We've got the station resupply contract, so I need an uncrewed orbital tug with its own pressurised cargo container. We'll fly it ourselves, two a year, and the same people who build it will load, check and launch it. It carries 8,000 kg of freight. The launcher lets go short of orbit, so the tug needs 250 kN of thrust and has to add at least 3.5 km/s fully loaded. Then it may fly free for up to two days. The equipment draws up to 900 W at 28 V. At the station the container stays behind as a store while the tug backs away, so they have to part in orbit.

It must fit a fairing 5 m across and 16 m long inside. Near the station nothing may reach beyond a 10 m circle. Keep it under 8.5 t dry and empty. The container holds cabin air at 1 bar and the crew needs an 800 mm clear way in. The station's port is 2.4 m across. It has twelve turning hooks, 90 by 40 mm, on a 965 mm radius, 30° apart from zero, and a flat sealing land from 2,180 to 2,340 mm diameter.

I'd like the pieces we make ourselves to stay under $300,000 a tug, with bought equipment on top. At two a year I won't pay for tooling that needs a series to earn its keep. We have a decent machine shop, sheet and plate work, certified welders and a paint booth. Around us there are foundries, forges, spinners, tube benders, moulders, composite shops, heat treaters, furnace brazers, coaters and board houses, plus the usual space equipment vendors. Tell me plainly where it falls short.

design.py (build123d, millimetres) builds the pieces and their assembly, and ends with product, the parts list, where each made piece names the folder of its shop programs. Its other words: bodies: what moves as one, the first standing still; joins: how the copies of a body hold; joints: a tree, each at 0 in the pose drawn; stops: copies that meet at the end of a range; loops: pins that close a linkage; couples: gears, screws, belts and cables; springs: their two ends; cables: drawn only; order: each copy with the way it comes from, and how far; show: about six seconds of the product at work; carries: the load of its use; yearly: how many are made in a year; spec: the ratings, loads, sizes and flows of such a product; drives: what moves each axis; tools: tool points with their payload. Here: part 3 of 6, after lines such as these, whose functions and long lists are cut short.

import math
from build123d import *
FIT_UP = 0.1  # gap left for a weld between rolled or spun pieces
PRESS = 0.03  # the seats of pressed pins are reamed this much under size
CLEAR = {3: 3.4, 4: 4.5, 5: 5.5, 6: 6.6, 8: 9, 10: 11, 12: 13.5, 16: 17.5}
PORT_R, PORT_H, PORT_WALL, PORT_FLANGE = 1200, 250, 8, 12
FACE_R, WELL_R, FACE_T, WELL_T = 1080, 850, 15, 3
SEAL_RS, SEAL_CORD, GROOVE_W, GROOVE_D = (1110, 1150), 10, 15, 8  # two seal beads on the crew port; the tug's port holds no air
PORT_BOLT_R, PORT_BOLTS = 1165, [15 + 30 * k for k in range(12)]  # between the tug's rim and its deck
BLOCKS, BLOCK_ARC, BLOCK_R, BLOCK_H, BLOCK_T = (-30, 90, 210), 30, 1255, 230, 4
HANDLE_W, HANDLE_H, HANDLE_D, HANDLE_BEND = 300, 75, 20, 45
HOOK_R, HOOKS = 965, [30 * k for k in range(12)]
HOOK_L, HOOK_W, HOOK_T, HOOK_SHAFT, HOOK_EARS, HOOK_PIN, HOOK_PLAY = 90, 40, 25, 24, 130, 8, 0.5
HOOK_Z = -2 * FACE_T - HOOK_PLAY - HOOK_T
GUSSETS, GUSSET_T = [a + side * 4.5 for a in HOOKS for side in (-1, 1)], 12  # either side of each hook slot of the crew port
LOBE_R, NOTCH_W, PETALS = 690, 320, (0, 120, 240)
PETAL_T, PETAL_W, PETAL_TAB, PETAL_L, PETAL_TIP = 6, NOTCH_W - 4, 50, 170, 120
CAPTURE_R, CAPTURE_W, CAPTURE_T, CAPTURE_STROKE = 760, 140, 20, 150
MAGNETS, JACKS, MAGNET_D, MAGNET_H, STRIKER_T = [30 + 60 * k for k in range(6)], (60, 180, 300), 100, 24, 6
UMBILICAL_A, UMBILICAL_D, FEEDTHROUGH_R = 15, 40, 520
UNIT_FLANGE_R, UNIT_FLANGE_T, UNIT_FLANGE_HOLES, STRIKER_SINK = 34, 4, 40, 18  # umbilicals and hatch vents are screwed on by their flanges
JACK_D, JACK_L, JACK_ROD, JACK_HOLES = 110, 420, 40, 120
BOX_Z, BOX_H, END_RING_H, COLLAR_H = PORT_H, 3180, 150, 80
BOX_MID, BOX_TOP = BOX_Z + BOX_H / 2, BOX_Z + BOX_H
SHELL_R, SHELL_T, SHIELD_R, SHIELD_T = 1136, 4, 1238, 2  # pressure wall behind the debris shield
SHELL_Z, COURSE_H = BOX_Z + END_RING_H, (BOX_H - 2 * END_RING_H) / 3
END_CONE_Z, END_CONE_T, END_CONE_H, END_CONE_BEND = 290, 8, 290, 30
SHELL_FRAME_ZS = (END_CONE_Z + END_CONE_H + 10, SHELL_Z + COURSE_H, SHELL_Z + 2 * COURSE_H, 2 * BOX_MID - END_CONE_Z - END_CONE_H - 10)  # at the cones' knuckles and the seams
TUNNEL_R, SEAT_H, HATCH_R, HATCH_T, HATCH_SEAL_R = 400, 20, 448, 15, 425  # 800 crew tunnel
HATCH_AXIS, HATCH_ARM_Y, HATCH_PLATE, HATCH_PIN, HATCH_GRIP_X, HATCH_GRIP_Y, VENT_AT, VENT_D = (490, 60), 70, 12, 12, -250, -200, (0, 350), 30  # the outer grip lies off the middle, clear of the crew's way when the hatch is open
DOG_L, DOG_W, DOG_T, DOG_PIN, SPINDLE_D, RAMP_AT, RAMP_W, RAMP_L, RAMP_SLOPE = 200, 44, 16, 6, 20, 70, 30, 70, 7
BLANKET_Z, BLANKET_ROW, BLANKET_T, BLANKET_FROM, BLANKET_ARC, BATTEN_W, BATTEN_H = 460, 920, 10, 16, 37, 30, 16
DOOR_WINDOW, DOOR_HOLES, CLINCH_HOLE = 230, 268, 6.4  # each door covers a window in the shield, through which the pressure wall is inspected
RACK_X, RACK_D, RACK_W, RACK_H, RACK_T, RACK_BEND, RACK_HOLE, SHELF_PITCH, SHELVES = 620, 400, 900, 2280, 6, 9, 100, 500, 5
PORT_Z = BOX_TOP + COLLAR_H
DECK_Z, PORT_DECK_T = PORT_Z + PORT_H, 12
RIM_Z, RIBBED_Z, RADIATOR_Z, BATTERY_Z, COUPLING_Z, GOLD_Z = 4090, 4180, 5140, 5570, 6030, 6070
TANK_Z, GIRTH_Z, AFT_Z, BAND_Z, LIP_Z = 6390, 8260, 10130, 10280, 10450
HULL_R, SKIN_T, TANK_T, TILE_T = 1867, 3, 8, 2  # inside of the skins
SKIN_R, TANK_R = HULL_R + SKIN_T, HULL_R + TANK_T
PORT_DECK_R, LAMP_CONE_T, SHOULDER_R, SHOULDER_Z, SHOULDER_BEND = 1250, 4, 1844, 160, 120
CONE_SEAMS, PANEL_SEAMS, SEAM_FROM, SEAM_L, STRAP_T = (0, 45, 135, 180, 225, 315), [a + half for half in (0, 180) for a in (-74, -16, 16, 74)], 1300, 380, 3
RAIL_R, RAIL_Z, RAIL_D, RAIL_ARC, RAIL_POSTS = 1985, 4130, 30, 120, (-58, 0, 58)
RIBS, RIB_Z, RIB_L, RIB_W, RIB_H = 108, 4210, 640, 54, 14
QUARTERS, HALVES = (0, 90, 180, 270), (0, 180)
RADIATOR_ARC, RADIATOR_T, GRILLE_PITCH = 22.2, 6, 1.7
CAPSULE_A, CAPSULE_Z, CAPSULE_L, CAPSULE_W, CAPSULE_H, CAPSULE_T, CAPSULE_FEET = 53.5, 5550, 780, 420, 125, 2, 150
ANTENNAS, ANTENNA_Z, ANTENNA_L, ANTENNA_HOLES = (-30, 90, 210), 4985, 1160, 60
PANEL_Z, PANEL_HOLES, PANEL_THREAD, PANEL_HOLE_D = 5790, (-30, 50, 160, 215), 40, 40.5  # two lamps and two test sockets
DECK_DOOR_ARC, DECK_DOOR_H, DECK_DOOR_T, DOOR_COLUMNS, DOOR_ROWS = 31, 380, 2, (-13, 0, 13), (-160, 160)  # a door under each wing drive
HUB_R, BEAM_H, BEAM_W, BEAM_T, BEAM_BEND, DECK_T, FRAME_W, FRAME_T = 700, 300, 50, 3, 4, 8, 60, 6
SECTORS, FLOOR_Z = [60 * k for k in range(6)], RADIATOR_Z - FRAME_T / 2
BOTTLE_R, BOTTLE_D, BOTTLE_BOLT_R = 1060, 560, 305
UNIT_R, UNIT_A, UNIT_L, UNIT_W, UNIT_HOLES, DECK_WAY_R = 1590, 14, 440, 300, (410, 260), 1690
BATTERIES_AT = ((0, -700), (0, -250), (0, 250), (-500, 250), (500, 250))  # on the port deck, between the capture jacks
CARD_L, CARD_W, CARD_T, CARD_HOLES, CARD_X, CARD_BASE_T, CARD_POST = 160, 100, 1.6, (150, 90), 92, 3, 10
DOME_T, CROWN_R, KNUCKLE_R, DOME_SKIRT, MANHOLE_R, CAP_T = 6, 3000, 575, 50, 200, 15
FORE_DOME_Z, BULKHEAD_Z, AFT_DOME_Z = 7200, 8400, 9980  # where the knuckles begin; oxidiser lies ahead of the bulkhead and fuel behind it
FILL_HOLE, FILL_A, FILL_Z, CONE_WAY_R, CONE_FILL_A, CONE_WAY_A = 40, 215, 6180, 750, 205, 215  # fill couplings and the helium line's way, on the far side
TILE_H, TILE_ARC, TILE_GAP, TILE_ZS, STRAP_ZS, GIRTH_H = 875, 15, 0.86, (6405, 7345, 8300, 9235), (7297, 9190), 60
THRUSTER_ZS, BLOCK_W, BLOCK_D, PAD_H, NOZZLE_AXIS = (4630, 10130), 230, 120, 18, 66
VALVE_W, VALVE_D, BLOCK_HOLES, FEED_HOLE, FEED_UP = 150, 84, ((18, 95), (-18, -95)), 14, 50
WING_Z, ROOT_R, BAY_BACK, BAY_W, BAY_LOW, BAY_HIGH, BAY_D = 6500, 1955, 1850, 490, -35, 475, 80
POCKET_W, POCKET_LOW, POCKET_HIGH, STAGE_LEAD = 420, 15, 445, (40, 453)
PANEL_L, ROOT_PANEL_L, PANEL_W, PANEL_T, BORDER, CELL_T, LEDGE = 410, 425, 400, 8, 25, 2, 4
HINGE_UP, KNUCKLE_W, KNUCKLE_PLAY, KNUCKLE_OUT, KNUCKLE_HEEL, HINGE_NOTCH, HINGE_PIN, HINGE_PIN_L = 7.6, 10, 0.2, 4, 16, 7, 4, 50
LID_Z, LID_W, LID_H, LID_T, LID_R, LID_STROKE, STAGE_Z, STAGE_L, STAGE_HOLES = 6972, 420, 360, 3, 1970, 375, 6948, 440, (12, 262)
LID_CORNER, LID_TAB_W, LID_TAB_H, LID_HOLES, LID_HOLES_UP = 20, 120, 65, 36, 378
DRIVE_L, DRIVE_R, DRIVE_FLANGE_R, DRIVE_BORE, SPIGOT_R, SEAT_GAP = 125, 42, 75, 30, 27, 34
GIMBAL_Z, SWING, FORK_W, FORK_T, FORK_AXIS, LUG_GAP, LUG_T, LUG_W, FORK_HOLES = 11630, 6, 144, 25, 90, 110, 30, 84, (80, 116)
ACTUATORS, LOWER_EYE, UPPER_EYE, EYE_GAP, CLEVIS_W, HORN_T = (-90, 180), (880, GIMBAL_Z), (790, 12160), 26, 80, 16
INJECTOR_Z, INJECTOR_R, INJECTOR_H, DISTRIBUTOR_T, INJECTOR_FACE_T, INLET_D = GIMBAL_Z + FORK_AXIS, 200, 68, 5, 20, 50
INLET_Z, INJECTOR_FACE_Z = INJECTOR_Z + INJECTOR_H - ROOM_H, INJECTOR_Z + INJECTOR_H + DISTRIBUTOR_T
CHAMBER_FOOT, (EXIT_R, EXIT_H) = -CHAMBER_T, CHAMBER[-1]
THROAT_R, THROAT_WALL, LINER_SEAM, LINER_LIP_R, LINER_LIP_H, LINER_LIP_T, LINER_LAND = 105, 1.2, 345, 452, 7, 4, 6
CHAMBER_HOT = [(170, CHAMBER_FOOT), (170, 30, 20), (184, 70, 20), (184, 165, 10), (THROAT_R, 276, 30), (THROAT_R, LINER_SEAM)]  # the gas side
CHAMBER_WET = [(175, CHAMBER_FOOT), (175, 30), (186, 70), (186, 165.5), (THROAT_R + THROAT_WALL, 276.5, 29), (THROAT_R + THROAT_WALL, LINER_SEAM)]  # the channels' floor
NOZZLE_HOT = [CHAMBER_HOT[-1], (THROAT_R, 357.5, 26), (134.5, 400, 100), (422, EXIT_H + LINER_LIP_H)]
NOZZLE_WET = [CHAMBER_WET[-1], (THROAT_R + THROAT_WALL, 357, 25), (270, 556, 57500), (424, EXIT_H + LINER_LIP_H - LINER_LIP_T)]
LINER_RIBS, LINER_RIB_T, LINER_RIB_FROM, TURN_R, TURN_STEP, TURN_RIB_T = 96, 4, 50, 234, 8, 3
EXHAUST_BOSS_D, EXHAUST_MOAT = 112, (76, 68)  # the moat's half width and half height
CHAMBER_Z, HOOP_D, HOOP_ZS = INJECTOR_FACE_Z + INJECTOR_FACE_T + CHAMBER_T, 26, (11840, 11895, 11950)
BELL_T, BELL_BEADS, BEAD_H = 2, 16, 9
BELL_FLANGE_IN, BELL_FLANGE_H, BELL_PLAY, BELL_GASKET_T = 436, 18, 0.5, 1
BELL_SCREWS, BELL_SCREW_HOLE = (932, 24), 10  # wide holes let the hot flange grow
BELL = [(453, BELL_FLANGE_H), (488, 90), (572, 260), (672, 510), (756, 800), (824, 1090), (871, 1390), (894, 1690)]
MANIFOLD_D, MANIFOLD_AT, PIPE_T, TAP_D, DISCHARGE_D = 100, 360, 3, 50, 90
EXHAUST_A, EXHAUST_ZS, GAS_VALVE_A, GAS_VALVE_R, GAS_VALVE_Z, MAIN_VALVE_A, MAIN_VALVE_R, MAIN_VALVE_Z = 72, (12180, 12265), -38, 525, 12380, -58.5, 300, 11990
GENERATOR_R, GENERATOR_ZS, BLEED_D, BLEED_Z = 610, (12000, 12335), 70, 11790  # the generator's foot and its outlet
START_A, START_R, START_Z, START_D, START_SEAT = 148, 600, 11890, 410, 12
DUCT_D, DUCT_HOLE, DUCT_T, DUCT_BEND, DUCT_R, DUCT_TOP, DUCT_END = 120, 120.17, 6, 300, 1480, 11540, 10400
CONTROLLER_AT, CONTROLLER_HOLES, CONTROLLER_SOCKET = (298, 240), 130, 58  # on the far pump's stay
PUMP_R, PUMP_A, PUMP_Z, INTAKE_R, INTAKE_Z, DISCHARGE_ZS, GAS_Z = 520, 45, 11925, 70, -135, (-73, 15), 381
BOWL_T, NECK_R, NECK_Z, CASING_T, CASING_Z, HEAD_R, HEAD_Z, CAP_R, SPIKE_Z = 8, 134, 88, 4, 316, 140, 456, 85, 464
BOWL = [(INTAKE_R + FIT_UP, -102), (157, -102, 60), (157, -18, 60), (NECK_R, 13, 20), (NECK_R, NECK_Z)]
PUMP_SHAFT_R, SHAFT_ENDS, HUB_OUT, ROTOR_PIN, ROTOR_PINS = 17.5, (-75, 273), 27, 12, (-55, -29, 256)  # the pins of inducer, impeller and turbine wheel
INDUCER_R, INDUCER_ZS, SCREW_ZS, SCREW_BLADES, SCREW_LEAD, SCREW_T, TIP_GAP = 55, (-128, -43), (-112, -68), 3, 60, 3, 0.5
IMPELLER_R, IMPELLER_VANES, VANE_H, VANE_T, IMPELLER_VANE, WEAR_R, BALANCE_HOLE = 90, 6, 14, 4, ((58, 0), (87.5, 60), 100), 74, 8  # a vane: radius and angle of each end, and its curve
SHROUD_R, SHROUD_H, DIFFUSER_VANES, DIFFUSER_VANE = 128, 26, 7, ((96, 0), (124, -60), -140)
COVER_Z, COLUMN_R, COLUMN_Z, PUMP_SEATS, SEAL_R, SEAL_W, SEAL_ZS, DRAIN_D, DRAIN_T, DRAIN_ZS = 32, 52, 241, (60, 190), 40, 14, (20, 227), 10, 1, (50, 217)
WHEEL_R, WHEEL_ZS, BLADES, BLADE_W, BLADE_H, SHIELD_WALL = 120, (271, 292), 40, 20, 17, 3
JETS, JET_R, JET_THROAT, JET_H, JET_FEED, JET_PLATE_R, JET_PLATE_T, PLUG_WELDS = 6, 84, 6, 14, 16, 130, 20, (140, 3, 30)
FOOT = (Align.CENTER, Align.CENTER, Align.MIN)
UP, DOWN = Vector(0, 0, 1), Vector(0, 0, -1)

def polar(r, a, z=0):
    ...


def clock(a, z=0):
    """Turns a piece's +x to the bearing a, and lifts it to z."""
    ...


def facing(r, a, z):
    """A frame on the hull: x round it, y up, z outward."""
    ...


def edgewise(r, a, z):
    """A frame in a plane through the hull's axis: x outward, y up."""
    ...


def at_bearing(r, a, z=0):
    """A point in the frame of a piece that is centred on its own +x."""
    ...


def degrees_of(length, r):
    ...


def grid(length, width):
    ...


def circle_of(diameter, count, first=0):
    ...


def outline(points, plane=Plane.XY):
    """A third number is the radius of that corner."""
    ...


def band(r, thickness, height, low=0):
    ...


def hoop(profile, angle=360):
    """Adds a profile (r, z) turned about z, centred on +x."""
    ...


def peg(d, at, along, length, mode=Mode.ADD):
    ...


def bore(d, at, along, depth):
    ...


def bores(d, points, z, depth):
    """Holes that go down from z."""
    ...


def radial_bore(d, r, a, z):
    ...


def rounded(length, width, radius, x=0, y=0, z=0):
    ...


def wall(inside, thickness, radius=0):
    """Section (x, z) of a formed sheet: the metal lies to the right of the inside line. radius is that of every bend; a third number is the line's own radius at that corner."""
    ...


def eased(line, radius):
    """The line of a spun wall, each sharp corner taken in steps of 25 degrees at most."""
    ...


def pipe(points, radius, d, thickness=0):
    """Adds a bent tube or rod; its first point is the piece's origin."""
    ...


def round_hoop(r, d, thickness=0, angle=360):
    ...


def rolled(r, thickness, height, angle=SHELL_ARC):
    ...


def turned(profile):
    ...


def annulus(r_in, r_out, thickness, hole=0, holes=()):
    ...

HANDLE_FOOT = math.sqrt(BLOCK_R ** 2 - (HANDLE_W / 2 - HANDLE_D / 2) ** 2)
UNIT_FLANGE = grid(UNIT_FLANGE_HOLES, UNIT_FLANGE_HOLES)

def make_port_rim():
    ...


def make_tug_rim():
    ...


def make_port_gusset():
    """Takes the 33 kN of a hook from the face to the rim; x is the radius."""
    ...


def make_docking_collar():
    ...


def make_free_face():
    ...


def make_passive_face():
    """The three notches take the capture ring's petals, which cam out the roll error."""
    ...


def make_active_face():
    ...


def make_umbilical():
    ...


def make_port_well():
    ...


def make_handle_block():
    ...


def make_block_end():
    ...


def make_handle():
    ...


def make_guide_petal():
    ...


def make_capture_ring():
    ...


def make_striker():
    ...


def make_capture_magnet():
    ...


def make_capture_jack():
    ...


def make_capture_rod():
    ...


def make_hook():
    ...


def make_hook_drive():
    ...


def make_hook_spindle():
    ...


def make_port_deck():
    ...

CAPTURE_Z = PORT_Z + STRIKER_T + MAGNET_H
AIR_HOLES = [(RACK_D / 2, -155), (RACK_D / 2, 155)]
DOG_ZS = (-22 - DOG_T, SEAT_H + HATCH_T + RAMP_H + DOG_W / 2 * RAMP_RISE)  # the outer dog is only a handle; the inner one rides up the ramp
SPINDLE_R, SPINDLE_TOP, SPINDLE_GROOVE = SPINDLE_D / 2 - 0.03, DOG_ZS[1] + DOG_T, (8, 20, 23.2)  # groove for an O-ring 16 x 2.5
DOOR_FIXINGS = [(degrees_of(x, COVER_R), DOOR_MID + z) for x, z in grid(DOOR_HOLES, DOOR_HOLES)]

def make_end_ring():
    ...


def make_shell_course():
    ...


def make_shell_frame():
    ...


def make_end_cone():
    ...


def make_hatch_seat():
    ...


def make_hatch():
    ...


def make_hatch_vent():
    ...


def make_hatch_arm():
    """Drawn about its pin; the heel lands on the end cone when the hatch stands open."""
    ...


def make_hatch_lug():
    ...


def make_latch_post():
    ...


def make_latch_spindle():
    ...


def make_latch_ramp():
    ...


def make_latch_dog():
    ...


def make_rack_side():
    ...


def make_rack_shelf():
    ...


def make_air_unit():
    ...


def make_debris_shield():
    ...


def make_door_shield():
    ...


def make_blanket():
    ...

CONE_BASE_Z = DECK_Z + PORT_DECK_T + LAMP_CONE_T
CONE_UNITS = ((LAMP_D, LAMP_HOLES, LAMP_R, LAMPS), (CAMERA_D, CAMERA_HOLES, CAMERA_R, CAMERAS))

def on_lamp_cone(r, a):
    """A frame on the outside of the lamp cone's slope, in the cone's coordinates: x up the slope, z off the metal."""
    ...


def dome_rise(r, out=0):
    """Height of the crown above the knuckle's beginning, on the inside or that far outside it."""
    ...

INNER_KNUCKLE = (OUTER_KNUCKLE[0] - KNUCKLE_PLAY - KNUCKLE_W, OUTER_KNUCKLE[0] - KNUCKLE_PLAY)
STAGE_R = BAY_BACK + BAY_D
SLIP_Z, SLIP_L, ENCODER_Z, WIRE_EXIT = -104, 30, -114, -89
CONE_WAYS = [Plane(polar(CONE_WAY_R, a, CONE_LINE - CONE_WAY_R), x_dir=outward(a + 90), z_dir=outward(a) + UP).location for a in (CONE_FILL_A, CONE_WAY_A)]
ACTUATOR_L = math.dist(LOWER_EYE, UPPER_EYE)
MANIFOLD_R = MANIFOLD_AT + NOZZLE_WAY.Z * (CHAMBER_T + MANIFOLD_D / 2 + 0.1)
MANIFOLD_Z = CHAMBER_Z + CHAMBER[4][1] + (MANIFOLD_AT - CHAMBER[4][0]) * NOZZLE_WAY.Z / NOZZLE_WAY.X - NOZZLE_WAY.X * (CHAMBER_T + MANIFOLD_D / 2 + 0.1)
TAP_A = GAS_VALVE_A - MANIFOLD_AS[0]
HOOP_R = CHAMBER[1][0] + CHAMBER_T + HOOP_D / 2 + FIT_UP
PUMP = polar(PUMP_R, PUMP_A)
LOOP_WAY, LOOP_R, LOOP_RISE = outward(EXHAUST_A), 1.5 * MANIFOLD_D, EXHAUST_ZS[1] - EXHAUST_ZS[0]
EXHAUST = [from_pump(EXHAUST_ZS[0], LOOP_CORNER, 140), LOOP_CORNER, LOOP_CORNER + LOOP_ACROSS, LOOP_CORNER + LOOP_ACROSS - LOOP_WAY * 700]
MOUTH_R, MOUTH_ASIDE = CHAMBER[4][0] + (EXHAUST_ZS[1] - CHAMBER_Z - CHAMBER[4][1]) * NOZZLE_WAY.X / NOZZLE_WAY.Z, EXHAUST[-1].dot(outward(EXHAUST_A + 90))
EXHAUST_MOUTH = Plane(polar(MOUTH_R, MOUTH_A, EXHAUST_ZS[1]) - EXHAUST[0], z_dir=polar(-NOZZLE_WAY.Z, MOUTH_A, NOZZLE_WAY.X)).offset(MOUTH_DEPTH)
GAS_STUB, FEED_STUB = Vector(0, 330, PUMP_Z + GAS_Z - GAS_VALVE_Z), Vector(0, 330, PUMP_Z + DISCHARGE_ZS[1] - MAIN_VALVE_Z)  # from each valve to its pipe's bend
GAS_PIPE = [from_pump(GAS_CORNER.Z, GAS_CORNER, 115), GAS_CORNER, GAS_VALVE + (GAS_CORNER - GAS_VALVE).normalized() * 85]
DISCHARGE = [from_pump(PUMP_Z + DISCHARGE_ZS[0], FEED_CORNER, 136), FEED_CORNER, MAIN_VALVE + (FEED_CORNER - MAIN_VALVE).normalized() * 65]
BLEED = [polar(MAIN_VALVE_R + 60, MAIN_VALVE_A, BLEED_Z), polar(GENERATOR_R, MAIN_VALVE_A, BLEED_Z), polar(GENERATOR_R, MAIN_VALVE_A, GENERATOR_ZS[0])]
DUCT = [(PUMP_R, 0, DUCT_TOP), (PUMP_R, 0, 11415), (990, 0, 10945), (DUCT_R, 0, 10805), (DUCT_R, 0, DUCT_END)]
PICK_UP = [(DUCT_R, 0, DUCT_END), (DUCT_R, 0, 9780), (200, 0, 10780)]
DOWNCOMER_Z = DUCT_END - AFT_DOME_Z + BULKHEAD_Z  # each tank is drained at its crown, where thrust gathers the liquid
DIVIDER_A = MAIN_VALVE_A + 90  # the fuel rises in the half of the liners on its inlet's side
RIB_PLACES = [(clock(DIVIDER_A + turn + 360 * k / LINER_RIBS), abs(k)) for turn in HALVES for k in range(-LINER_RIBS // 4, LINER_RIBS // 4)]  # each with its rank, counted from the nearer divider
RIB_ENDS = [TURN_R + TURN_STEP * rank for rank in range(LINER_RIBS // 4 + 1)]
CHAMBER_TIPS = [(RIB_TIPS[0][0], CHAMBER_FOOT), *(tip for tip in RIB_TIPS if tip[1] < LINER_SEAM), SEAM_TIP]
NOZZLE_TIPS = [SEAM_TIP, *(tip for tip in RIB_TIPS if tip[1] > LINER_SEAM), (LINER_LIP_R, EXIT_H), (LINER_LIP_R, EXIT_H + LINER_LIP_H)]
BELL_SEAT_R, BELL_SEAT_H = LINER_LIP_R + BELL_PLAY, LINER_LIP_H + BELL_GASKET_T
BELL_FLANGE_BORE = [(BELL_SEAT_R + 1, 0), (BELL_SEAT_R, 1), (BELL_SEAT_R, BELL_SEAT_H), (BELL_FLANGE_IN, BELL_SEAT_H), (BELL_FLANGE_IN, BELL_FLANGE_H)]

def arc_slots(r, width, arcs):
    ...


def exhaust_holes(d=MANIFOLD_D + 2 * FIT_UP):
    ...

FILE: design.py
def make_chamber_liner():
    """Barrel and throat. Two ribs, the dividers, run down to the foot, and part the gallery there into a supply half and a return half."""
    with BuildPart() as channels:
        hoop([*CHAMBER_WET, (INJECTOR_R, LINER_SEAM), (INJECTOR_R, CHAMBER_FOOT)])
        with Locations([place * Pos(THROAT_R, 0, LINER_RIB_FROM if rank else CHAMBER_FOOT) for place, rank in RIB_PLACES]):
            Box(INJECTOR_R, LINER_RIB_T, EXIT_H, align=(Align.MIN, Align.CENTER, Align.MIN), mode=Mode.SUBTRACT)
    with BuildPart() as liner:
        hoop([*CHAMBER_HOT, *CHAMBER_TIPS[::-1]])
        add(channels.part, mode=Mode.SUBTRACT)
    return liner.part


def make_nozzle_liner():
    """Nested turns lead each pair of rising channels over a divider's end into a falling pair; the last turn cools the lip under the bell's gasket.
    A moat takes the fuel round each exhaust's boss."""
    land = LINER_LIP_R - LINER_LAND
    with BuildPart() as ribs:
        with BuildSketch():
            for rank, end in enumerate(RIB_ENDS):
                with Locations([place * Pos(THROAT_R, 0) for place, its_rank in RIB_PLACES if its_rank == rank]):
                    Rectangle(end + LINER_RIB_T / 2 - THROAT_R, LINER_RIB_T, align=(Align.MIN, Align.CENTER))
            for rank in range(2, len(RIB_ENDS) - 1, 2):
                reach = 360 * rank / LINER_RIBS
                add(arc_slots(RIB_ENDS[rank], TURN_RIB_T, [(DIVIDER_A + side - reach, DIVIDER_A + side + reach) for side in (-90, 90)]))
        extrude(amount=EXIT_H)
        for turn in HALVES:
            with BuildSketch(Plane(facing(0, EXHAUST_A + turn, EXHAUST_ZS[1] - CHAMBER_Z) * Pos(MOUTH_ASIDE, 0))):
                Ellipse(*EXHAUST_MOAT)
            extrude(amount=EXIT_R, mode=Mode.SUBTRACT)
    with BuildPart() as channels:
        hoop([*NOZZLE_WET, (land, NOZZLE_WET[-1][1]), (land, LINER_SEAM)])
        add(ribs.part, mode=Mode.SUBTRACT)
        exhaust_holes(EXHAUST_BOSS_D)
    with BuildPart() as liner:
        hoop([*NOZZLE_HOT, *NOZZLE_TIPS[::-1]])
        add(channels.part, mode=Mode.SUBTRACT)
        exhaust_holes()
    return liner.part


def make_chamber_hoop():
    with BuildPart() as ring:
        round_hoop(HOOP_R, HOOP_D)
    return ring.part


def bell_line():
    """The bell's inside, with its hoops spun in as beads."""
    contour = Edge.make_spline([(r, 0, z) for r, z in BELL])
    line = [(BELL[0][0] - 14, BELL_FLANGE_H), BELL[0]]
    for k in range(BELL_BEADS):
        for share, rise in ((0.4, 0), (0.7, BEAD_H), (1, 0)):
            point = contour.position_at((k + share + 0.4) / (BELL_BEADS + 0.55))
            line.append((round(point.X + rise, 1), round(point.Z, 1)))
    return eased(line[:3], 8) + line[3:] + [BELL[-1]]


def make_bell():
    with BuildPart() as bell:
        revolve(wall(bell_line(), BELL_T, 0), Axis.Z)
    return bell.part


def make_bell_flange():
    """Its recess centres it on the liner's lip, and shuts the gasket in and squeezes it there."""
    with BuildPart() as flange:
        hoop([*BELL_FLANGE_BORE, (EXIT_R, BELL_FLANGE_H), (EXIT_R, 0)])
        bores(8, circle_of(*BELL_SCREWS), BELL_FLANGE_H, BELL_FLANGE_H)
    return flange.part


def make_bell_gasket():
    return annulus(BELL_FLANGE_IN, BELL_SEAT_R, BELL_GASKET_T)


def make_plain_manifold():
    with BuildPart() as quarter:
        round_hoop(MANIFOLD_R, MANIFOLD_D, PIPE_T, 90)
    return quarter.part


def make_tapped_manifold():
    with BuildPart() as quarter:
        round_hoop(MANIFOLD_R, MANIFOLD_D, PIPE_T, 90)
        bore(TAP_D + 2 * FIT_UP, at_bearing(MANIFOLD_R, TAP_A), at_bearing(1, TAP_A), MANIFOLD_D)
    return quarter.part


def pipe_hole(points, d, frame):
    start, way = (frame.inverse() * Pos(points[0])).position, (frame.inverse() * Pos(points[1])).position - (frame.inverse() * Pos(points[0])).position
    bore(d + 2 * FIT_UP, start - way.normalized() * 30, way, 125)


PUMP_PLACE, CASING_PLACE = Pos(PUMP + UP * PUMP_Z), Pos(0, 0, CASING_Z) * Rot(180, 0, 0)
PUMP_BEARING = (2 * PUMP_SHAFT_R, 47, 72, 17)  # 6207
PUMP_SEAT, GALLERY_R, SEAT_STOP = PUMP_BEARING[2] / 2 - 0.01, 38, 32  # N7
UPPER_SEAT_END, SLEEVE_R, BRIM_Z = PUMP_SEATS[1] + PUMP_BEARING[3], 23, NECK_Z + SHIELD_WALL
CARRIER_OUT = [(COLUMN_R - 1, COLUMN_Z), (COLUMN_R, COLUMN_Z - 1), (COLUMN_R, COVER_Z + 10), (IMPELLER_R, COVER_Z), (NECK_R - FIT_UP, COVER_Z), (NECK_R - FIT_UP, 0)]
CARRIER_UPPER = [(SEAL_R + 0.5, COLUMN_Z), (SEAL_R, COLUMN_Z - 1), (SEAL_R, SEAL_ZS[1]), (GALLERY_R, SEAL_ZS[1]), (GALLERY_R, UPPER_SEAT_END + 2), (PUMP_SEAT, UPPER_SEAT_END), (PUMP_SEAT, PUMP_SEATS[1]), (SEAT_STOP, PUMP_SEATS[1])]
CARRIER_LOWER = [(IMPELLER_R + 2, 0), (IMPELLER_R + 2, 9), (WEAR_R + 0.2, 9), (WEAR_R + 0.2, SEAL_ZS[0]), (SEAL_R + 0.5, SEAL_ZS[0]), (SEAL_R, SEAL_ZS[0] + 1), (SEAL_R, SEAL_ZS[0] + SEAL_W), (GALLERY_R, SEAL_ZS[0] + SEAL_W),
                 (GALLERY_R, PUMP_SEATS[0] - 2), (PUMP_SEAT, PUMP_SEATS[0]), (PUMP_SEAT, PUMP_SEATS[0] + PUMP_BEARING[3]), (SEAT_STOP, PUMP_SEATS[0] + PUMP_BEARING[3])]
COLLAR_R, COLLAR_ZS = 22, (PUMP_SEATS[0] - 8, PUMP_SEATS[0])
SHROUD_OUT = [(INTAKE_R, INTAKE_Z), (INTAKE_R, -SHROUD_H, 8), (SHROUD_R, -SHROUD_H), (SHROUD_R, -VANE_H - TIP_GAP)]
EYE_R, SCREW_FROM = INDUCER_R + TIP_GAP, SCREW_ZS[0] - SCREW_T - 2
SHROUD_EYE = (EYE_R, -VANE_H - TIP_GAP, 4)
INDUCER_HUB = [(0, INDUCER_ZS[0]), (HUB_OUT, INDUCER_ZS[0], 15), (HUB_OUT, INDUCER_ZS[1]), (PUMP_SHAFT_R, INDUCER_ZS[1]), (PUMP_SHAFT_R, SHAFT_ENDS[0] - 2), (0, SHAFT_ENDS[0] - 2)]
IMPELLER_BACK = [(WEAR_R, SEAL_ZS[0] - 2), (WEAR_R, 8), (IMPELLER_R, 8), (IMPELLER_R, 0)]
IMPELLER_HUB = [(HUB_OUT, INDUCER_ZS[1] + 1), (HUB_OUT, 0)]
WHEEL_HUB = [(SLEEVE_R - 1, UPPER_SEAT_END), (SLEEVE_R, UPPER_SEAT_END + 3), (SLEEVE_R, COLUMN_Z + 5), (30, COLUMN_Z + 5), (30, WHEEL_ZS[0] - 6, 2), (70, WHEEL_ZS[0] - 6), (70, WHEEL_ZS[0]), (WHEEL_R, WHEEL_ZS[0]), (WHEEL_R, WHEEL_ZS[1])]
BLADE_R, WHEEL_DISH = WHEEL_R - BLADE_W, WHEEL_ZS[1] - 5
JET_PLATE_Z, JET_FEED_AT = WHEEL_ZS[1] + BLADE_H + 1, 10
HEAT_SHIELD = [(SEAL_R + 2, 0), (62, 0, 8), (80, COLUMN_Z - NECK_Z, 12), (NECK_R + BOWL_T, COLUMN_Z - NECK_Z)]
CASING = [(JET_PLATE_R + 0.3, 0), (152, 0, 25), (196, 64, 150), (196, 150, 100), (NECK_R + CASING_T, 214, 16), (NECK_R + CASING_T, CASING_Z - BRIM_Z)]
HEAD_FOOT, SPIKE_PLUG = CASING_Z + CASING_T, 20
HEAD_OUT = [(CAP_R - 4, SPIKE_Z), (CAP_R, SPIKE_Z - 4), (CAP_R, HEAD_Z), (HEAD_R, HEAD_Z, 20), (HEAD_R, HEAD_FOOT)]
HEAD_IN = [(JET_PLATE_R + FIT_UP, HEAD_FOOT), (JET_PLATE_R + FIT_UP, JET_PLATE_Z + JET_PLATE_T), (JET_PLATE_R - 2, JET_PLATE_Z + JET_PLATE_T), (JET_PLATE_R - 2, HEAD_Z - 16, 8), (SPIKE_PLUG, HEAD_Z - 16)]
SPIKE = [(0, -10), (SPIKE_PLUG - FIT_UP, -10), (SPIKE_PLUG - FIT_UP, 0), (42, 0), (42, 75, 40), (30, 115, 40), (24, 205, 18), (0, 205)]


def vanes(count, start, end, curve):
    with BuildSketch() as sketch:
        with PolarLocations(0, count):
            SlotArc(RadiusArc(at_bearing(*start), at_bearing(*end), -curve, mode=Mode.PRIVATE), VANE_T)
    return sketch.sketch


def pin_hole(d, k):
    bore(d, (-INDUCER_R, 0, ROTOR_PINS[k]), (1, 0, 0), 2 * INDUCER_R)


def make_pump_shroud():
    """The inducer runs in its bore and the impeller over its plate; the diffuser's vanes stand round the impeller."""
    with BuildPart() as shroud:
        hoop([*SHROUD_OUT, SHROUD_EYE, (EYE_R, INTAKE_Z)])
        extrude(vanes(DIFFUSER_VANES, *DIFFUSER_VANE), VANE_H + TIP_GAP, dir=DOWN)
    return shroud.part


def make_pump_bowl():
    """Collects the liquid from the diffuser; the two holes in its neck let the drain pipe and the gas seal's leak out."""
    with BuildPart() as bowl:
        revolve(wall(BOWL, BOWL_T), Axis.Z)
        pipe_hole(DISCHARGE, DISCHARGE_D, PUMP_PLACE)
        for a in (90, 60):
            radial_bore(DRAIN_D + 2 * FIT_UP, NECK_R, a, DRAIN_ZS[0])
    return bowl.part


def make_bearing_carrier():
    """Both bearings run in their own grease between the two seals, and a drained gallery parts each from its seal: neither propellant nor gas reaches them."""
    with BuildPart() as carrier:
        hoop([*CARRIER_OUT, *CARRIER_LOWER, *CARRIER_UPPER[::-1]])
        for z in DRAIN_ZS:
            bore(DRAIN_D, (0, 0, z), (0, 1, 0), COLUMN_R + 1)
    return carrier.part


def make_drain_pipe():
    return annulus(DRAIN_D / 2 - DRAIN_T, DRAIN_D / 2, NECK_R + BOWL_T + 10 - SEAL_R)


def make_heat_shield():
    """Keeps the turbine's exhaust off the carrier."""
    with BuildPart() as shield:
        revolve(wall(HEAT_SHIELD, SHIELD_WALL), Axis.Z)
    return shield.part


def make_pump_shaft():
    r, (low, high) = PUMP_SHAFT_R, SHAFT_ENDS
    with BuildPart() as shaft:
        hoop([(0, low), (r - 1, low), (r, low + 1), (r, COLLAR_ZS[0]), *((COLLAR_R, z) for z in COLLAR_ZS), (r, COLLAR_ZS[1]), (r, high - 1), (r - 1, high), (0, high)])
        for k in range(len(ROTOR_PINS)):
            pin_hole(ROTOR_PIN, k)
    return shaft.part


def make_inducer():
    """A three-start screw, right-handed, that raises the pressure ahead of the impeller so that it doesn't cavitate. Its blades run out to sharp edges."""
    low, high = SCREW_ZS
    with BuildPart() as blade:
        sweep(outline(band(HUB_OUT - 1, INDUCER_R - HUB_OUT + 1, SCREW_T, SCREW_FROM), Plane.XZ), Edge.make_helix(SCREW_LEAD, high + 2 - SCREW_FROM, INDUCER_R, (0, 0, SCREW_FROM)), is_frenet=True)
        split(bisect_by=Plane.XY.offset(low), keep=Keep.TOP)
        split(bisect_by=Plane.XY.offset(high), keep=Keep.BOTTOM)
    with BuildPart() as inducer:
        hoop(INDUCER_HUB)
        with PolarLocations(0, SCREW_BLADES):
            add(blade.part)
        pin_hole(ROTOR_PIN - PRESS, 0)
    return inducer.part


def make_impeller():
    """Backswept vanes; the wear ring on its back and the holes inside that ring balance its thrust."""
    with BuildPart() as impeller:
        hoop([(PUMP_SHAFT_R, IMPELLER_BACK[0][1]), *IMPELLER_BACK, *IMPELLER_HUB[::-1], (PUMP_SHAFT_R, IMPELLER_HUB[0][1])])
        extrude(vanes(IMPELLER_VANES, *IMPELLER_VANE), VANE_H, dir=DOWN)
        bores(BALANCE_HOLE, circle_of(84, IMPELLER_VANES, 30), SEAL_ZS[0], SEAL_ZS[0])
        pin_hole(ROTOR_PIN - PRESS, 1)
    return impeller.part


def make_turbine_wheel():
    """An impulse wheel: the jets pass outward through a ring of crescent blades. Its sleeve runs in the gas seal."""
    inner, middle, outer = BLADE_R + 0.5, BLADE_R + BLADE_W / 2, WHEEL_R - 0.5
    with BuildSketch() as blade:
        with BuildLine():
            ThreePointArc((inner, 0), (middle, -3.5), (outer, 0))
            Line((outer, 0), (outer, -1))
            ThreePointArc((outer, -1), (middle, -9), (inner, -1))
            Line((inner, -1), (inner, 0))
        make_face()
    with BuildPart() as wheel:
        hoop([*WHEEL_HUB, (BLADE_R, WHEEL_ZS[1]), (BLADE_R, WHEEL_DISH), (0, WHEEL_DISH), (0, SHAFT_ENDS[1] + 2), (PUMP_SHAFT_R, SHAFT_ENDS[1] + 2), (PUMP_SHAFT_R, UPPER_SEAT_END)])
        with BuildSketch(Plane.XY.offset(WHEEL_ZS[1])):
            with PolarLocations(0, BLADES):
                add(blade.sketch)
        extrude(amount=BLADE_H)
        pin_hole(ROTOR_PIN - PRESS, 2)
    return wheel.part


def make_turbine_nozzle():
    """Hangs inside the ring of blades. Each slot narrows to a throat and widens again, and throws its jet along the wheel's way."""
    side = [(JET_FEED / 2 - 2, JET_FEED_AT), (JET_THROAT / 2, -10), (JET_THROAT, -64)]
    with BuildPart() as ring:
        hoop(band(60, BLADE_R - 2 - 60, JET_PLATE_T))
        with BuildSketch(Plane.XY.offset(JET_PLATE_T)):
            with PolarLocations(JET_R, JETS):
                Polygon(*side[::-1], *((-x, y) for x, y in side), align=None)
                with Locations((0, JET_FEED_AT)):
                    Circle(JET_FEED / 2)
        extrude(amount=-JET_H, mode=Mode.SUBTRACT)
        bores(CLEAR[6], circle_of(*PLUG_WELDS), JET_PLATE_T, JET_PLATE_T)
    return ring.part


def make_nozzle_plate():
    return annulus(0, JET_PLATE_R, JET_PLATE_T, JET_FEED, [tuple((Rot(0, 0, 360 * k / JETS) * Pos(JET_R, JET_FEED_AT)).position)[:2] for k in range(JETS)])


def make_turbine_head():
    """The hot gas gathers here, over the nozzle plate."""
    with BuildPart() as head:
        hoop([*HEAD_OUT, *HEAD_IN, (SPIKE_PLUG, SPIKE_Z)])
        pipe_hole(GAS_PIPE, MANIFOLD_D, PUMP_PLACE)
    return head.part


def make_turbine_casing():
    with BuildPart() as casing:
        revolve(wall(CASING, CASING_T), Axis.Z)
        pipe_hole(EXHAUST, MANIFOLD_D, PUMP_PLACE * CASING_PLACE)
    return casing.part


def make_casing_spike():
    return turned(SPIKE)


def make_pump_stay():
    """In the plane through the pump's axis: x is the radius, y the height above the gimbal. It passes between the chamber's hoops and the bowl."""
    inner, outer, top = INJECTOR_R + FIT_UP, PUMP_R - NECK_R - BOWL_T - FIT_UP, PUMP_Z + NECK_Z - 5 - GIMBAL_Z
    x, y = CONTROLLER_AT
    with BuildPart() as stay:
        extrude(outline([(inner, 98), (280, 98, 40), (350, 165, 40), (350, 295), (outer, top - 55), (outer, top), (315, top, 40), (245, 310, 40), (245, 175), (inner, 155)]), 12, dir=UP)
        bores(6, [(x, y + side * CONTROLLER_HOLES / 2) for side in (-1, 1)], 12, 12)
    return stay.part


def make_engine_controller():
    """Six valve sockets on top, the supply's socket below."""
    with BuildPart() as box:
        extrude(rounded(84, CONTROLLER_HOLES + 20, 8), 4)
        extrude(rounded(84, CONTROLLER_HOLES - 20, 8), 44)
        for k in range(6):
            peg(10, (12 * (k - 2.5), 0, 32), (0, 1, 0), CONTROLLER_SOCKET)
        peg(20, (0, 0, 30), (0, -1, 0), CONTROLLER_SOCKET)
        bores(CLEAR[6], circle_of(CONTROLLER_HOLES, 2, 90), 4, 4)
    return box.part


def bent(points, radius, d, thickness):
    with BuildPart() as tube:
        pipe(points, radius, d, thickness)
    return tube.part


PIPES = {"exhaust loop": (EXHAUST, LOOP_R, MANIFOLD_D, 5), "gas pipe": (GAS_PIPE, 330, MANIFOLD_D, PIPE_T), "discharge pipe": (DISCHARGE, 380, DISCHARGE_D, PIPE_T), "bleed pipe": (BLEED, 110, BLEED_D, PIPE_T),
         "feed duct": (DUCT, DUCT_BEND, DUCT_D, DUCT_T), "pick-up": (PICK_UP, DUCT_BEND, DUCT_D, DUCT_T)}


def make_exhaust_loop():
    with BuildPart() as loop:
        pipe(*PIPES["exhaust loop"])
        split(bisect_by=EXHAUST_MOUTH, keep=Keep.BOTTOM)
    return loop.part


def make_gas_pipe():
    return bent(*PIPES["gas pipe"])


def make_discharge_pipe():
    return bent(*PIPES["discharge pipe"])


def make_bleed_pipe():
    return bent(*PIPES["bleed pipe"])


def make_feed_duct():
    return bent(*PIPES["feed duct"])


def make_pick_up():
    return bent(*PIPES["pick-up"])


def make_downcomer():
    return annulus(DUCT_D / 2 - DUCT_T, DUCT_D / 2, DUCT_END - DOWNCOMER_Z)


def make_duct_collar():
    return rolled(DUCT_D / 2 + FIT_UP, 15, 20, 180)


WELD_END_H = 20
BELLOWS_Z = DUCT_TOP + WELD_END_H
BELLOWS_L = PUMP_Z + INTAKE_Z - WELD_END_H - BELLOWS_Z


def make_bellows_foot():
    """The aluminium end of the unit's bimetal joint."""
    bore_r = DUCT_D / 2 - DUCT_T
    return turned([(bore_r, 0), (DUCT_D / 2, 0), (INTAKE_R, WELD_END_H), (bore_r, WELD_END_H)])


def make_bellows_head():
    return annulus(EYE_R, INTAKE_R, WELD_END_H)


def make_bellows():
    """The folds lie inside a smooth knitted boot, which hangs from the upper end."""
    folds, foil = 20, 0.8
    line = [(EYE_R + 8 * (k % 2), BELLOWS_L * k / folds) for k in range(folds + 1)]
    boot = [(INTAKE_R, BELLOWS_L), (INTAKE_R, 0.5), (INTAKE_R - foil, 0.5), (INTAKE_R - foil, BELLOWS_L - foil), (EYE_R + 1.8 * foil, BELLOWS_L - foil)]
    return turned(line + boot + [(r + foil, z) for r, z in line[-2::-1]])


def make_main_valve():
    """Drawn with +x outward, from the height of the injector's inlets."""
    top = MAIN_VALVE_Z - INLET_Z
    with BuildPart() as valve:
        hoop([(0, -60), (42, -60, 14), (42, top), (0, top)])
        with Locations((0, 0, top)):
            Sphere(58, rotation=(0, 0, -90))
        peg(INLET_D - 0.2, (0, 0, 0), (-1, 0, 0), MAIN_VALVE_R - INJECTOR_R + 10)
        peg(DISCHARGE_D, (0, 0, top), FEED_STUB, 65)
        peg(BLEED_D, (0, 0, BLEED_Z - INLET_Z), (1, 0, 0), 60)
    return valve.part


def make_gas_valve():
    """Drawn with +x outward, from the height of the manifold."""
    with BuildPart() as valve:
        hoop([(0, -135), (66, -135, 40), (66, 32), (72, 36), (72, 50), (64, 54), (64, 100, 40), (0, 100)])
        peg(TAP_D, (0, 0, 0), (-1, 0, 0), GAS_VALVE_R - MANIFOLD_R - 38)
        peg(MANIFOLD_D, (0, 0, GAS_VALVE_Z - MANIFOLD_Z), GAS_STUB, 85)
    return valve.part


def make_gas_generator():
    """Drawn with +x outward, from its outlet, which rises to the manifold."""
    low, rise, reach = GENERATOR_ZS[0] - GENERATOR_ZS[1], MANIFOLD_Z - GENERATOR_ZS[1], GENERATOR_R - MANIFOLD_R - 38
    with BuildPart() as generator:
        hoop([(0, low), (BLEED_D / 2, low), (BLEED_D / 2, low + 70), (46, low + 85), (46, low + 150), (84, low + 200, 50), (84, -50, 50), (56, -15), (56, 55, 25), (16, 70), (12, 165, 8), (0, 165)])
        pipe([(0, 0, 0), (-80, 0, 0), (-120, 0, rise), (-reach, 0, rise)], 30, TAP_D)
    return generator.part


def make_start_bottle():
    with BuildPart() as bottle:
        Sphere(START_D / 2)
        Cylinder(START_D / 2 + 4, 20)
        peg(INLET_D - 0.2, (0, 0, INLET_Z - START_Z), (-1, 0, 0), START_R - INJECTOR_R + START_SEAT - 1)
    return bottle.part


# ---------------------------------------------------------------- standard parts

def screw(d, length, head, height):
    with BuildPart() as part:
        hoop([(0, -length), (0.4 * d, -length), (d / 2, 0.1 * d - length), (d / 2, 0), (head / 2, 0), (head / 2, height * (0.9 if height >= d else 0.3)), (head * (0.45 if height >= d else 0.25), height), (0, height)])
        with BuildSketch(Plane.XY.offset(height)):
            RegularPolygon((0.42 if height >= d else 0.3) * d, 6)
        extrude(amount=-height / 2, mode=Mode.SUBTRACT)
    return part.part


def cap_screw(d, length):
    return screw(d, length, {3: 5.5, 4: 7, 5: 8.5, 6: 10, 8: 13, 10: 16, 12: 18, 16: 24}[d], d)


def button_screw(d, length):
    return screw(d, length, {3: 5.7, 5: 9.5, 6: 10.5, 8: 14}[d], 0.55 * d)


def countersunk_screw(d, length):
    with BuildPart() as part:
        hoop([(0, -length), (0.4 * d, -length), (d / 2, 0.1 * d - length), (d / 2, -0.62 * d), (1.12 * d, 0), (0, 0)])
        with BuildSketch():
            RegularPolygon(0.36 * d, 6)
        extrude(amount=-0.44 * d, mode=Mode.SUBTRACT)
    return part.part


def clinch_nut():
    return turned([(2.5, -0.9), (CLINCH_HOLE / 2, -0.9), (CLINCH_HOLE / 2, 0), (4.35, 0), (4.35, 2), (2.5, 2)])


def nut(d, flats, height):
    with BuildPart() as part:
        with BuildSketch():
            RegularPolygon(flats / 2, 6, major_radius=False)
        extrude(amount=height)
        Cylinder(0.45 * flats, 1.2 * d, align=FOOT)
        bores(d, [(0, 0)], 1.2 * d, 1.2 * d)
    return part.part


def lock_nut():
    with BuildPart() as part:
        hoop([(12, 0), (19, 0), (19, 9), (15.5, 12), (12, 12)])
        with PolarLocations(19, 4):
            Box(4, 5, 24, mode=Mode.SUBTRACT)
    return part.part


def dowel(d, length):
    return turned([(0, 0), (0.4 * d, 0), (d / 2, 0.1 * d), (d / 2, length - 0.1 * d), (0.4 * d, length), (0, length)])


def set_screw(d, length):
    return turned([(0, -length), (0.38 * d, -length), (d / 2, 0.12 * d - length), (d / 2, 0), (0, 0)])


def inner_ring(sizes):
    return annulus(sizes[0] / 2, sizes[1] / 2, sizes[3])


def outer_ring(sizes):
    return annulus(sizes[1] / 2 + 0.05, sizes[2] / 2, sizes[3])


def grommet(hole, length):
    """Its lip lies on z = 0, and its sleeve goes down into the hole."""
    r = hole / 2
    return turned([(r - 2, -length), (r, -length), (r, 0), (1.1 * r + 1.5, 0), (1.1 * r + 1.5, 2), (r - 2, 2)])


def o_ring(inside, cord):
    with BuildPart() as ring:
        Torus((inside + cord) / 2, cord / 2)
    return ring.part


def seal_ring(r):
    return turned([(r - SEAL_CORD / 2, -SEAL_CORD / 2), (r + SEAL_CORD / 2, -SEAL_CORD / 2), (r + SEAL_CORD / 2, SEAL_CORD / 2), (r - SEAL_CORD / 2, SEAL_CORD / 2)])


# ---------------------------------------------------------------- where the copies stand

FLIP = Rot(180, 0, 0)
PORT_ZS = (0, PORT_Z)
ENDS = [Pos(0, 0, END_CONE_Z) * Rot(0, 0, 180), Pos(0, 0, 2 * BOX_MID - END_CONE_Z) * FLIP]
END_FACES = [Pos(0, 0, BOX_Z), Pos(0, 0, BOX_TOP) * FLIP]
HATCH_HINGES = [end * Pos(HATCH_AXIS[0], 0, HATCH_AXIS[1]) * Rot(90, 0, 0) for end in ENDS]
LATCHES = [end * Pos(-HATCH_AXIS[0], 0) for end in ENDS]
HATCH_GRIPS = [end * grip for end in ENDS for grip in (Pos(HATCH_GRIP_X, -HANDLE_W / 2, SEAT_H + HATCH_T) * Rot(0, 0, 90), Pos(-HANDLE_W / 2, HATCH_GRIP_Y, SEAT_H) * FLIP)]
SHELF_PLACES = [clock(a, BOX_MID + (k - (SHELVES - 1) / 2) * SHELF_PITCH - 60) * Pos(RACK_X + 16, 0) for a in QUARTERS for k in range(SHELVES)]
BLANKETS = [half + BLANKET_FROM + BLANKET_ARC * (k + 0.5) for half in HALVES for k in range(4)]
EDGES = [half + side * BLANKET_FROM for half in HALVES for side in (-1, 1)]
HOOK_PLACES = [clock(a, PORT_Z + FACE_T) * Pos(HOOK_R, 0) for a in HOOKS]
UMBILICALS = [Pos(polar(HOOK_R, UMBILICAL_A, z)) * Rot(turn, 0, 0) for z, turn in ((FACE_T, 0), (PORT_Z - FACE_T, 180), (PORT_Z + FACE_T, 0))]
JACK_PLACES = [clock(a, DECK_Z + PORT_DECK_T) * Pos(CAPTURE_R, 0) for a in JACKS]
VENTS = [end * Pos(*VENT_AT, SEAT_H + HATCH_T) for end in ENDS]
DOOR_SEATS = [facing(SHIELD_R, half + a, z) for half in HALVES for a, z in DOOR_FIXINGS]
CONE_PLACE = Pos(0, 0, CONE_BASE_Z)
CONE_SEATS = [(CONE_PLACE * Location(on_lamp_cone(r, a)), holes) for _, holes, r, bearings in CONE_UNITS for a in bearings]
SHOULDERS = [edgewise(SHOULDER_R - SHOULDER_BEND, a, CONE_BASE_Z + SHOULDER_Z + SHOULDER_BEND) * Rot(0, 0, -45) for a in CONE_SEAMS]
POSTS = [half + 90 + a for half in HALVES for a in RAIL_POSTS]
STRINGERS = [360 * (k + 0.5) / RIBS for k in range(RIBS)]
RADIATORS = [a + side * 11.25 for a in QUARTERS for side in (-1, 1)]
WIDE_GRILLES, NARROW_GRILLES = [a + 34.8 for a in QUARTERS], [a + 63.7 for a in QUARTERS]

CAPSULES = [facing(SKIN_R, a + CAPSULE_A, CAPSULE_Z) for a in QUARTERS]
PANEL_SEATS = [facing(SKIN_R + DECK_DOOR_T + RADIATOR_T, degrees_of(x, SKIN_R), PANEL_Z) for x in PANEL_HOLES]
BOTTLES = [clock(a, FLOOR_Z + DECK_T) * Pos(BOTTLE_R, 0) for a in (0, 60, 180, 240, 120, 300)]
UNITS = [clock(a + side * UNIT_A, FLOOR_Z + DECK_T) * Pos(UNIT_R, 0) * Rot(0, 0, 90) for a in SECTORS for side in (-1, 1)]
PORT_BATTERIES = [Pos(x, y, DECK_Z + PORT_DECK_T) for x, y in BATTERIES_AT]
BOXES = {"Battery": (0, 1), "Power unit": (2,), "Computer": (3, 7, 11), "Radio": (4, 9), "Inertial unit": (5,), "Radar unit": (10,)}
BOX_PLACES, CARD_BOXES = [UNITS[k] for places in BOXES.values() for k in places], [UNITS[6], UNITS[8]]
CARDS = [box * Rot(0, 0, turn) * Pos(CARD_X, 0, CARD_POST) for box in CARD_BOXES for turn in HALVES]
THRUSTERS = [facing(r + PAD_H, a, z) for r, z in zip((SKIN_R, TANK_R), THRUSTER_ZS) for a in SECTORS]
FRAME_ZS = (RADIATOR_Z, BATTERY_Z, TANK_Z, GIRTH_Z)
CAP_RISE = dome_rise(MANHOLE_R, DOME_T)
CAPS = [Pos(0, 0, FORE_DOME_Z - CAP_RISE) * FLIP, Pos(0, 0, AFT_DOME_Z + CAP_RISE)]
FILL_VALVES, FILL_COUPLINGS = [cap * Pos(0, 0, CAP_T) for cap in CAPS], [facing(TANK_R, FILL_A, FILL_Z), CONE_WAYS[0]]
TILES = [(TILE_ARC * (k + 0.5 * (row > 1)), z) for row, z in enumerate(TILE_ZS) for k in range(round(360 / TILE_ARC)) if (row, TILE_ARC * k) not in [(1, 90), *((0, a) for a in QUARTERS)]]
BAYS = [facing(BAY_BACK, a, WING_Z) for a in QUARTERS]
GEARS = [bay * Pos(0, 0, -DRIVE_L) for bay in BAYS]
WINGS = [edgewise(ROOT_R, a, WING_Z) for a in QUARTERS]
FOLD_XS, FOLD_SIDES = [0, *(ROOT_PANEL_L + k * PANEL_L for k in range(5))], (1, 1, -1, 1, -1, 1)
PANELS = [[wing * Pos(x, 0) * Rot(90 - 90 * side, 0, 0) for x, side in zip(FOLD_XS, FOLD_SIDES)] for wing in WINGS]
COIL_AT = Pos(0, INNER_KNUCKLE[0] - 1.4, HINGE_UP)
STAGES, LIDS = [facing(STAGE_R, a, STAGE_Z) for a in QUARTERS], [facing(LID_R, a, LID_Z + LID_HOLES_UP) for a in QUARTERS]
FORKS = [Pos(0, 0, GIMBAL_Z - FORK_AXIS) * Rot(0, 0, 90), Pos(0, 0, INJECTOR_Z) * FLIP]
JOURNALS = [Pos(0, 0, GIMBAL_Z) * Rot(0, 0, turn) * Rot(0, 90, 0) * Rot(0, 0, 90) for turn in (90, 270, 0, 180)]
RAMS = [clock(a, GIMBAL_Z) * Pos(LOWER_EYE[0], 0) * Rot(0, math.degrees(math.atan2(UPPER_EYE[0] - LOWER_EYE[0], UPPER_EYE[1] - LOWER_EYE[1])), 0) for a in ACTUATORS]
EYES = [ram * Pos(0, 0, z) * Rot(90, 0, 0) for z in (0, ACTUATOR_L) for ram in RAMS]
SIDES = [Rot(0, 0, turn) for turn in HALVES]
PUMPS = [side * PUMP_PLACE for side in SIDES]
STAYS = [edgewise(0, PUMP_A + turn, GIMBAL_Z) * Pos(0, 0, -6) for turn in HALVES]
CONTROLLER = STAYS[1] * Pos(*CONTROLLER_AT) * Rot(0, 180, 0)
DUCTS = [clock(PUMP_A + turn) for turn in HALVES]
COLLARS = [duct * Pos(715, 0, 11220) * Rot(0, 135, 0) * Rot(0, 0, turn) for duct in DUCTS for turn in (90, 270)]
SKIN_GROMMETS = [facing(HULL_R, a, z) * FLIP for a, z in (*((a, z + FEED_UP) for z in THRUSTER_ZS for a in SECTORS), *((a, ANTENNA_Z) for a in ANTENNAS), *((a + CAPSULE_A, CAPSULE_Z - CAPSULE_FEET / 2) for a in QUARTERS))]
LEAD_GROMMETS = [bay * place for bay in BAYS for place in (*(Pos(0, -DRIVE_R, z) * Rot(90, 0, 0) for z in (WIRE_EXIT, ENCODER_Z + 4)), Pos(*STAGE_LEAD, BAY_D))]


def all_at(places, piece):
    return [place * piece for place in places]


if __name__ == "__main__":
    m6x20, m8x20 = cap_screw(6, 20), cap_screw(8, 20)
    assembly = Compound(children=[
        # docking ports
        *all_at([clock(a) for a in HALVES], make_port_rim()),  # Port rim
        *all_at([clock(a, PORT_Z) for a in HALVES], make_tug_rim()),  # Tug rim
        *all_at([edgewise(0, a, FACE_T) * Pos(0, 0, -GUSSET_T / 2) for a in GUSSETS], make_port_gusset()),  # Port gusset
        clock(0) * make_free_face(),  # Free face-1
        clock(0, PORT_Z - FACE_T) * make_passive_face(),  # Passive face-1
        clock(0, PORT_Z) * make_active_face(),  # Active face-1
        *all_at([clock(0, z + FACE_T) for z in PORT_ZS], make_port_well()),  # Port well
        Pos(0, 0, SEAL_CORD / 2) * seal_ring(SEAL_RS[0]),  # Inner seal-1
        Pos(0, 0, SEAL_CORD / 2) * seal_ring(SEAL_RS[1]),  # Outer seal-1
        *all_at([clock(a, z) for z in PORT_ZS for a in BLOCKS], make_handle_block()),  # Handle block
        *all_at([edgewise(PORT_R + FIT_UP, a + side * BLOCK_ARC / 2, z) * Pos(0, 0, -BLOCK_T * (side > 0)) for z in PORT_ZS for a in BLOCKS for side in (-1, 1)], make_block_end()),  # Block end
        *all_at([*(facing(HANDLE_FOOT, a, z + 130) * Pos(-HANDLE_W / 2, 0) for z in PORT_ZS for a in BLOCKS), *HATCH_GRIPS], make_handle()),  # Handle
        *all_at([*(facing(math.sqrt(WELL_R ** 2 - (PETAL_W / 2) ** 2) - 0.03, a, 160) * Rot(0, 0, 90) for a in PETALS), *(clock(a, CAPTURE_Z) * Pos(CAPTURE_R + 5, 0) for a in PETALS)], make_guide_petal()),  # Guide petal
        *all_at([clock(a, BOX_TOP) for a in HALVES], make_docking_collar()),  # Docking collar
        *all_at([Pos(polar(PORT_BOLT_R, a, DECK_Z + PORT_DECK_T)) for a in PORT_BOLTS], cap_screw(12, 25)),  # Port bolt
        *all_at(UMBILICALS, make_umbilical()),  # Umbilical
        *all_at([place * Pos(x, y, UNIT_FLANGE_T) for place in UMBILICALS + VENTS for x, y in UNIT_FLANGE], cap_screw(4, 12)),  # Flange screw
        *all_at(HOOK_PLACES, make_hook_drive()),  # Hook drive
        *all_at(HOOK_PLACES, make_hook_spindle()),  # Hook spindle
        *all_at([place * Pos(0, 0, HOOK_Z) for place in HOOK_PLACES], make_hook()),  # Hook
        *all_at([place * Pos(0, HOOK_W / 2, HOOK_Z + HOOK_T / 2) * Rot(90, 0, 0) for place in HOOK_PLACES], dowel(HOOK_PIN, HOOK_W)),  # Hook pin
        *all_at([place * Pos(0, side * HOOK_EARS / 2, 12) for place in HOOK_PLACES for side in (-1, 1)], cap_screw(8, 25)),  # Hook drive screw
        *all_at([Pos(polar(CAPTURE_R, a, PORT_Z)) for a in MAGNETS], make_striker()),  # Striker
        *all_at([Pos(polar(CAPTURE_R, a, PORT_Z + STRIKER_T - 0.04)) for a in MAGNETS], countersunk_screw(8, 16)),  # Striker screw
        *all_at([Pos(polar(CAPTURE_R, a, PORT_Z + STRIKER_T)) for a in MAGNETS], make_capture_magnet()),  # Capture magnet
        *all_at([Pos(polar(CAPTURE_R, a, CAPTURE_Z + CAPTURE_T)) for a in MAGNETS], cap_screw(10, 35)),  # Magnet screw
        clock(0, CAPTURE_Z) * make_capture_ring(),  # Capture ring-1
        *all_at(JACK_PLACES, make_capture_jack()),  # Capture jack
        *all_at([Pos(polar(CAPTURE_R, a, CAPTURE_Z + CAPTURE_T)) for a in JACKS], make_capture_rod()),  # Capture rod
        *all_at([Pos(polar(CAPTURE_R, a, CAPTURE_Z)) * FLIP for a in JACKS], cap_screw(16, 45)),  # Rod screw
        *all_at([place * Pos(x, y, 15) for place in JACK_PLACES for x, y in grid(JACK_HOLES, JACK_HOLES)], cap_screw(10, 30)),  # Jack screw
        Pos(0, 0, DECK_Z) * make_port_deck(),  # Port deck-1
        # cargo container
        *all_at([face * clock(a) for face in END_FACES for a in HALVES], make_end_ring()),  # End ring
        *all_at([clock(90 * k, SHELL_Z + k * COURSE_H) for k in range(3)], make_shell_course()),  # Shell course
        *all_at([clock(a + 45, z) for z in SHELL_FRAME_ZS for a in HALVES], make_shell_frame()),  # Shell frame
        *all_at(ENDS, make_end_cone()),  # End cone
        *all_at(ENDS, make_hatch_seat()),  # Hatch seat
        *all_at([end * Pos(0, 0, SEAT_H - SEAL_CORD / 2) for end in ENDS], seal_ring(HATCH_SEAL_R)),  # Hatch seal
        *all_at([end * Pos(0, 0, SEAT_H) for end in ENDS], make_hatch()),  # Hatch
        *all_at([hinge * Pos(0, 0, z) for hinge in HATCH_HINGES for z in (-HATCH_ARM_Y, HATCH_ARM_Y - HATCH_PLATE)], make_hatch_arm()),  # Hatch arm
        *all_at([hinge * Pos(0, 0, z) for hinge in HATCH_HINGES for z in (-HATCH_ARM_Y - HATCH_PLATE - 0.5, HATCH_ARM_Y + 0.5)], make_hatch_lug()),  # Hatch lug
        *all_at([hinge * Rot(turn, 0, 0) * Pos(0, 0, HATCH_ARM_Y - HATCH_PLATE - 2) for hinge in HATCH_HINGES for turn in (180, 0)], dowel(HATCH_PIN, 30)),  # Hatch pin
        *all_at(VENTS, make_hatch_vent()),  # Hatch vent
        *all_at([latch * Pos(RAMP_AT, 0, SEAT_H + HATCH_T) for latch in LATCHES], make_latch_ramp()),  # Latch ramp
        *all_at(LATCHES, make_latch_post()),  # Latch post
        *all_at(LATCHES, make_latch_spindle()),  # Latch spindle
        *all_at([latch * Pos(0, 0, sum(SPINDLE_GROOVE[1:]) / 2) for latch in LATCHES], o_ring(16, 2.5)),  # Latch seal
        *all_at([latch * Pos(0, 0, z) for latch in LATCHES for z in DOG_ZS], make_latch_dog()),  # Latch dog
        *all_at([latch * Pos(0, 20, z + DOG_T / 2) * Rot(90, 0, 0) for latch in LATCHES for z in DOG_ZS], dowel(DOG_PIN, 40)),  # Latch pin
        *all_at([edgewise(RACK_X, a, BOX_MID) * Rot(turn, 0, 0) * Pos(0, 0, -RACK_W / 2) for a in QUARTERS for turn in HALVES], make_rack_side()),  # Rack side
        *all_at(SHELF_PLACES, make_rack_shelf()),  # Rack shelf
        SHELF_PLACES[SHELVES - 1] * make_air_unit(),  # Air unit-1
        *all_at([SHELF_PLACES[SHELVES - 1] * Pos(x, y, 4) for x, y in AIR_HOLES], cap_screw(4, 10)),  # Air unit screw
        *all_at([clock(a + 90, SHELL_Z) for a in HALVES], make_debris_shield()),  # Debris shield
        *all_at([clock(a, SHELL_Z) for a in HALVES], make_door_shield()),  # Door shield
        *all_at([seat * Pos(0, 0, -0.01) * FLIP for seat in DOOR_SEATS], clinch_nut()),  # Door nut
        *all_at([clock(a, BLANKET_Z + row * BLANKET_ROW + BATTEN_W / 2 + 10) for a in BLANKETS for row in range(3)], make_blanket()),  # Blanket
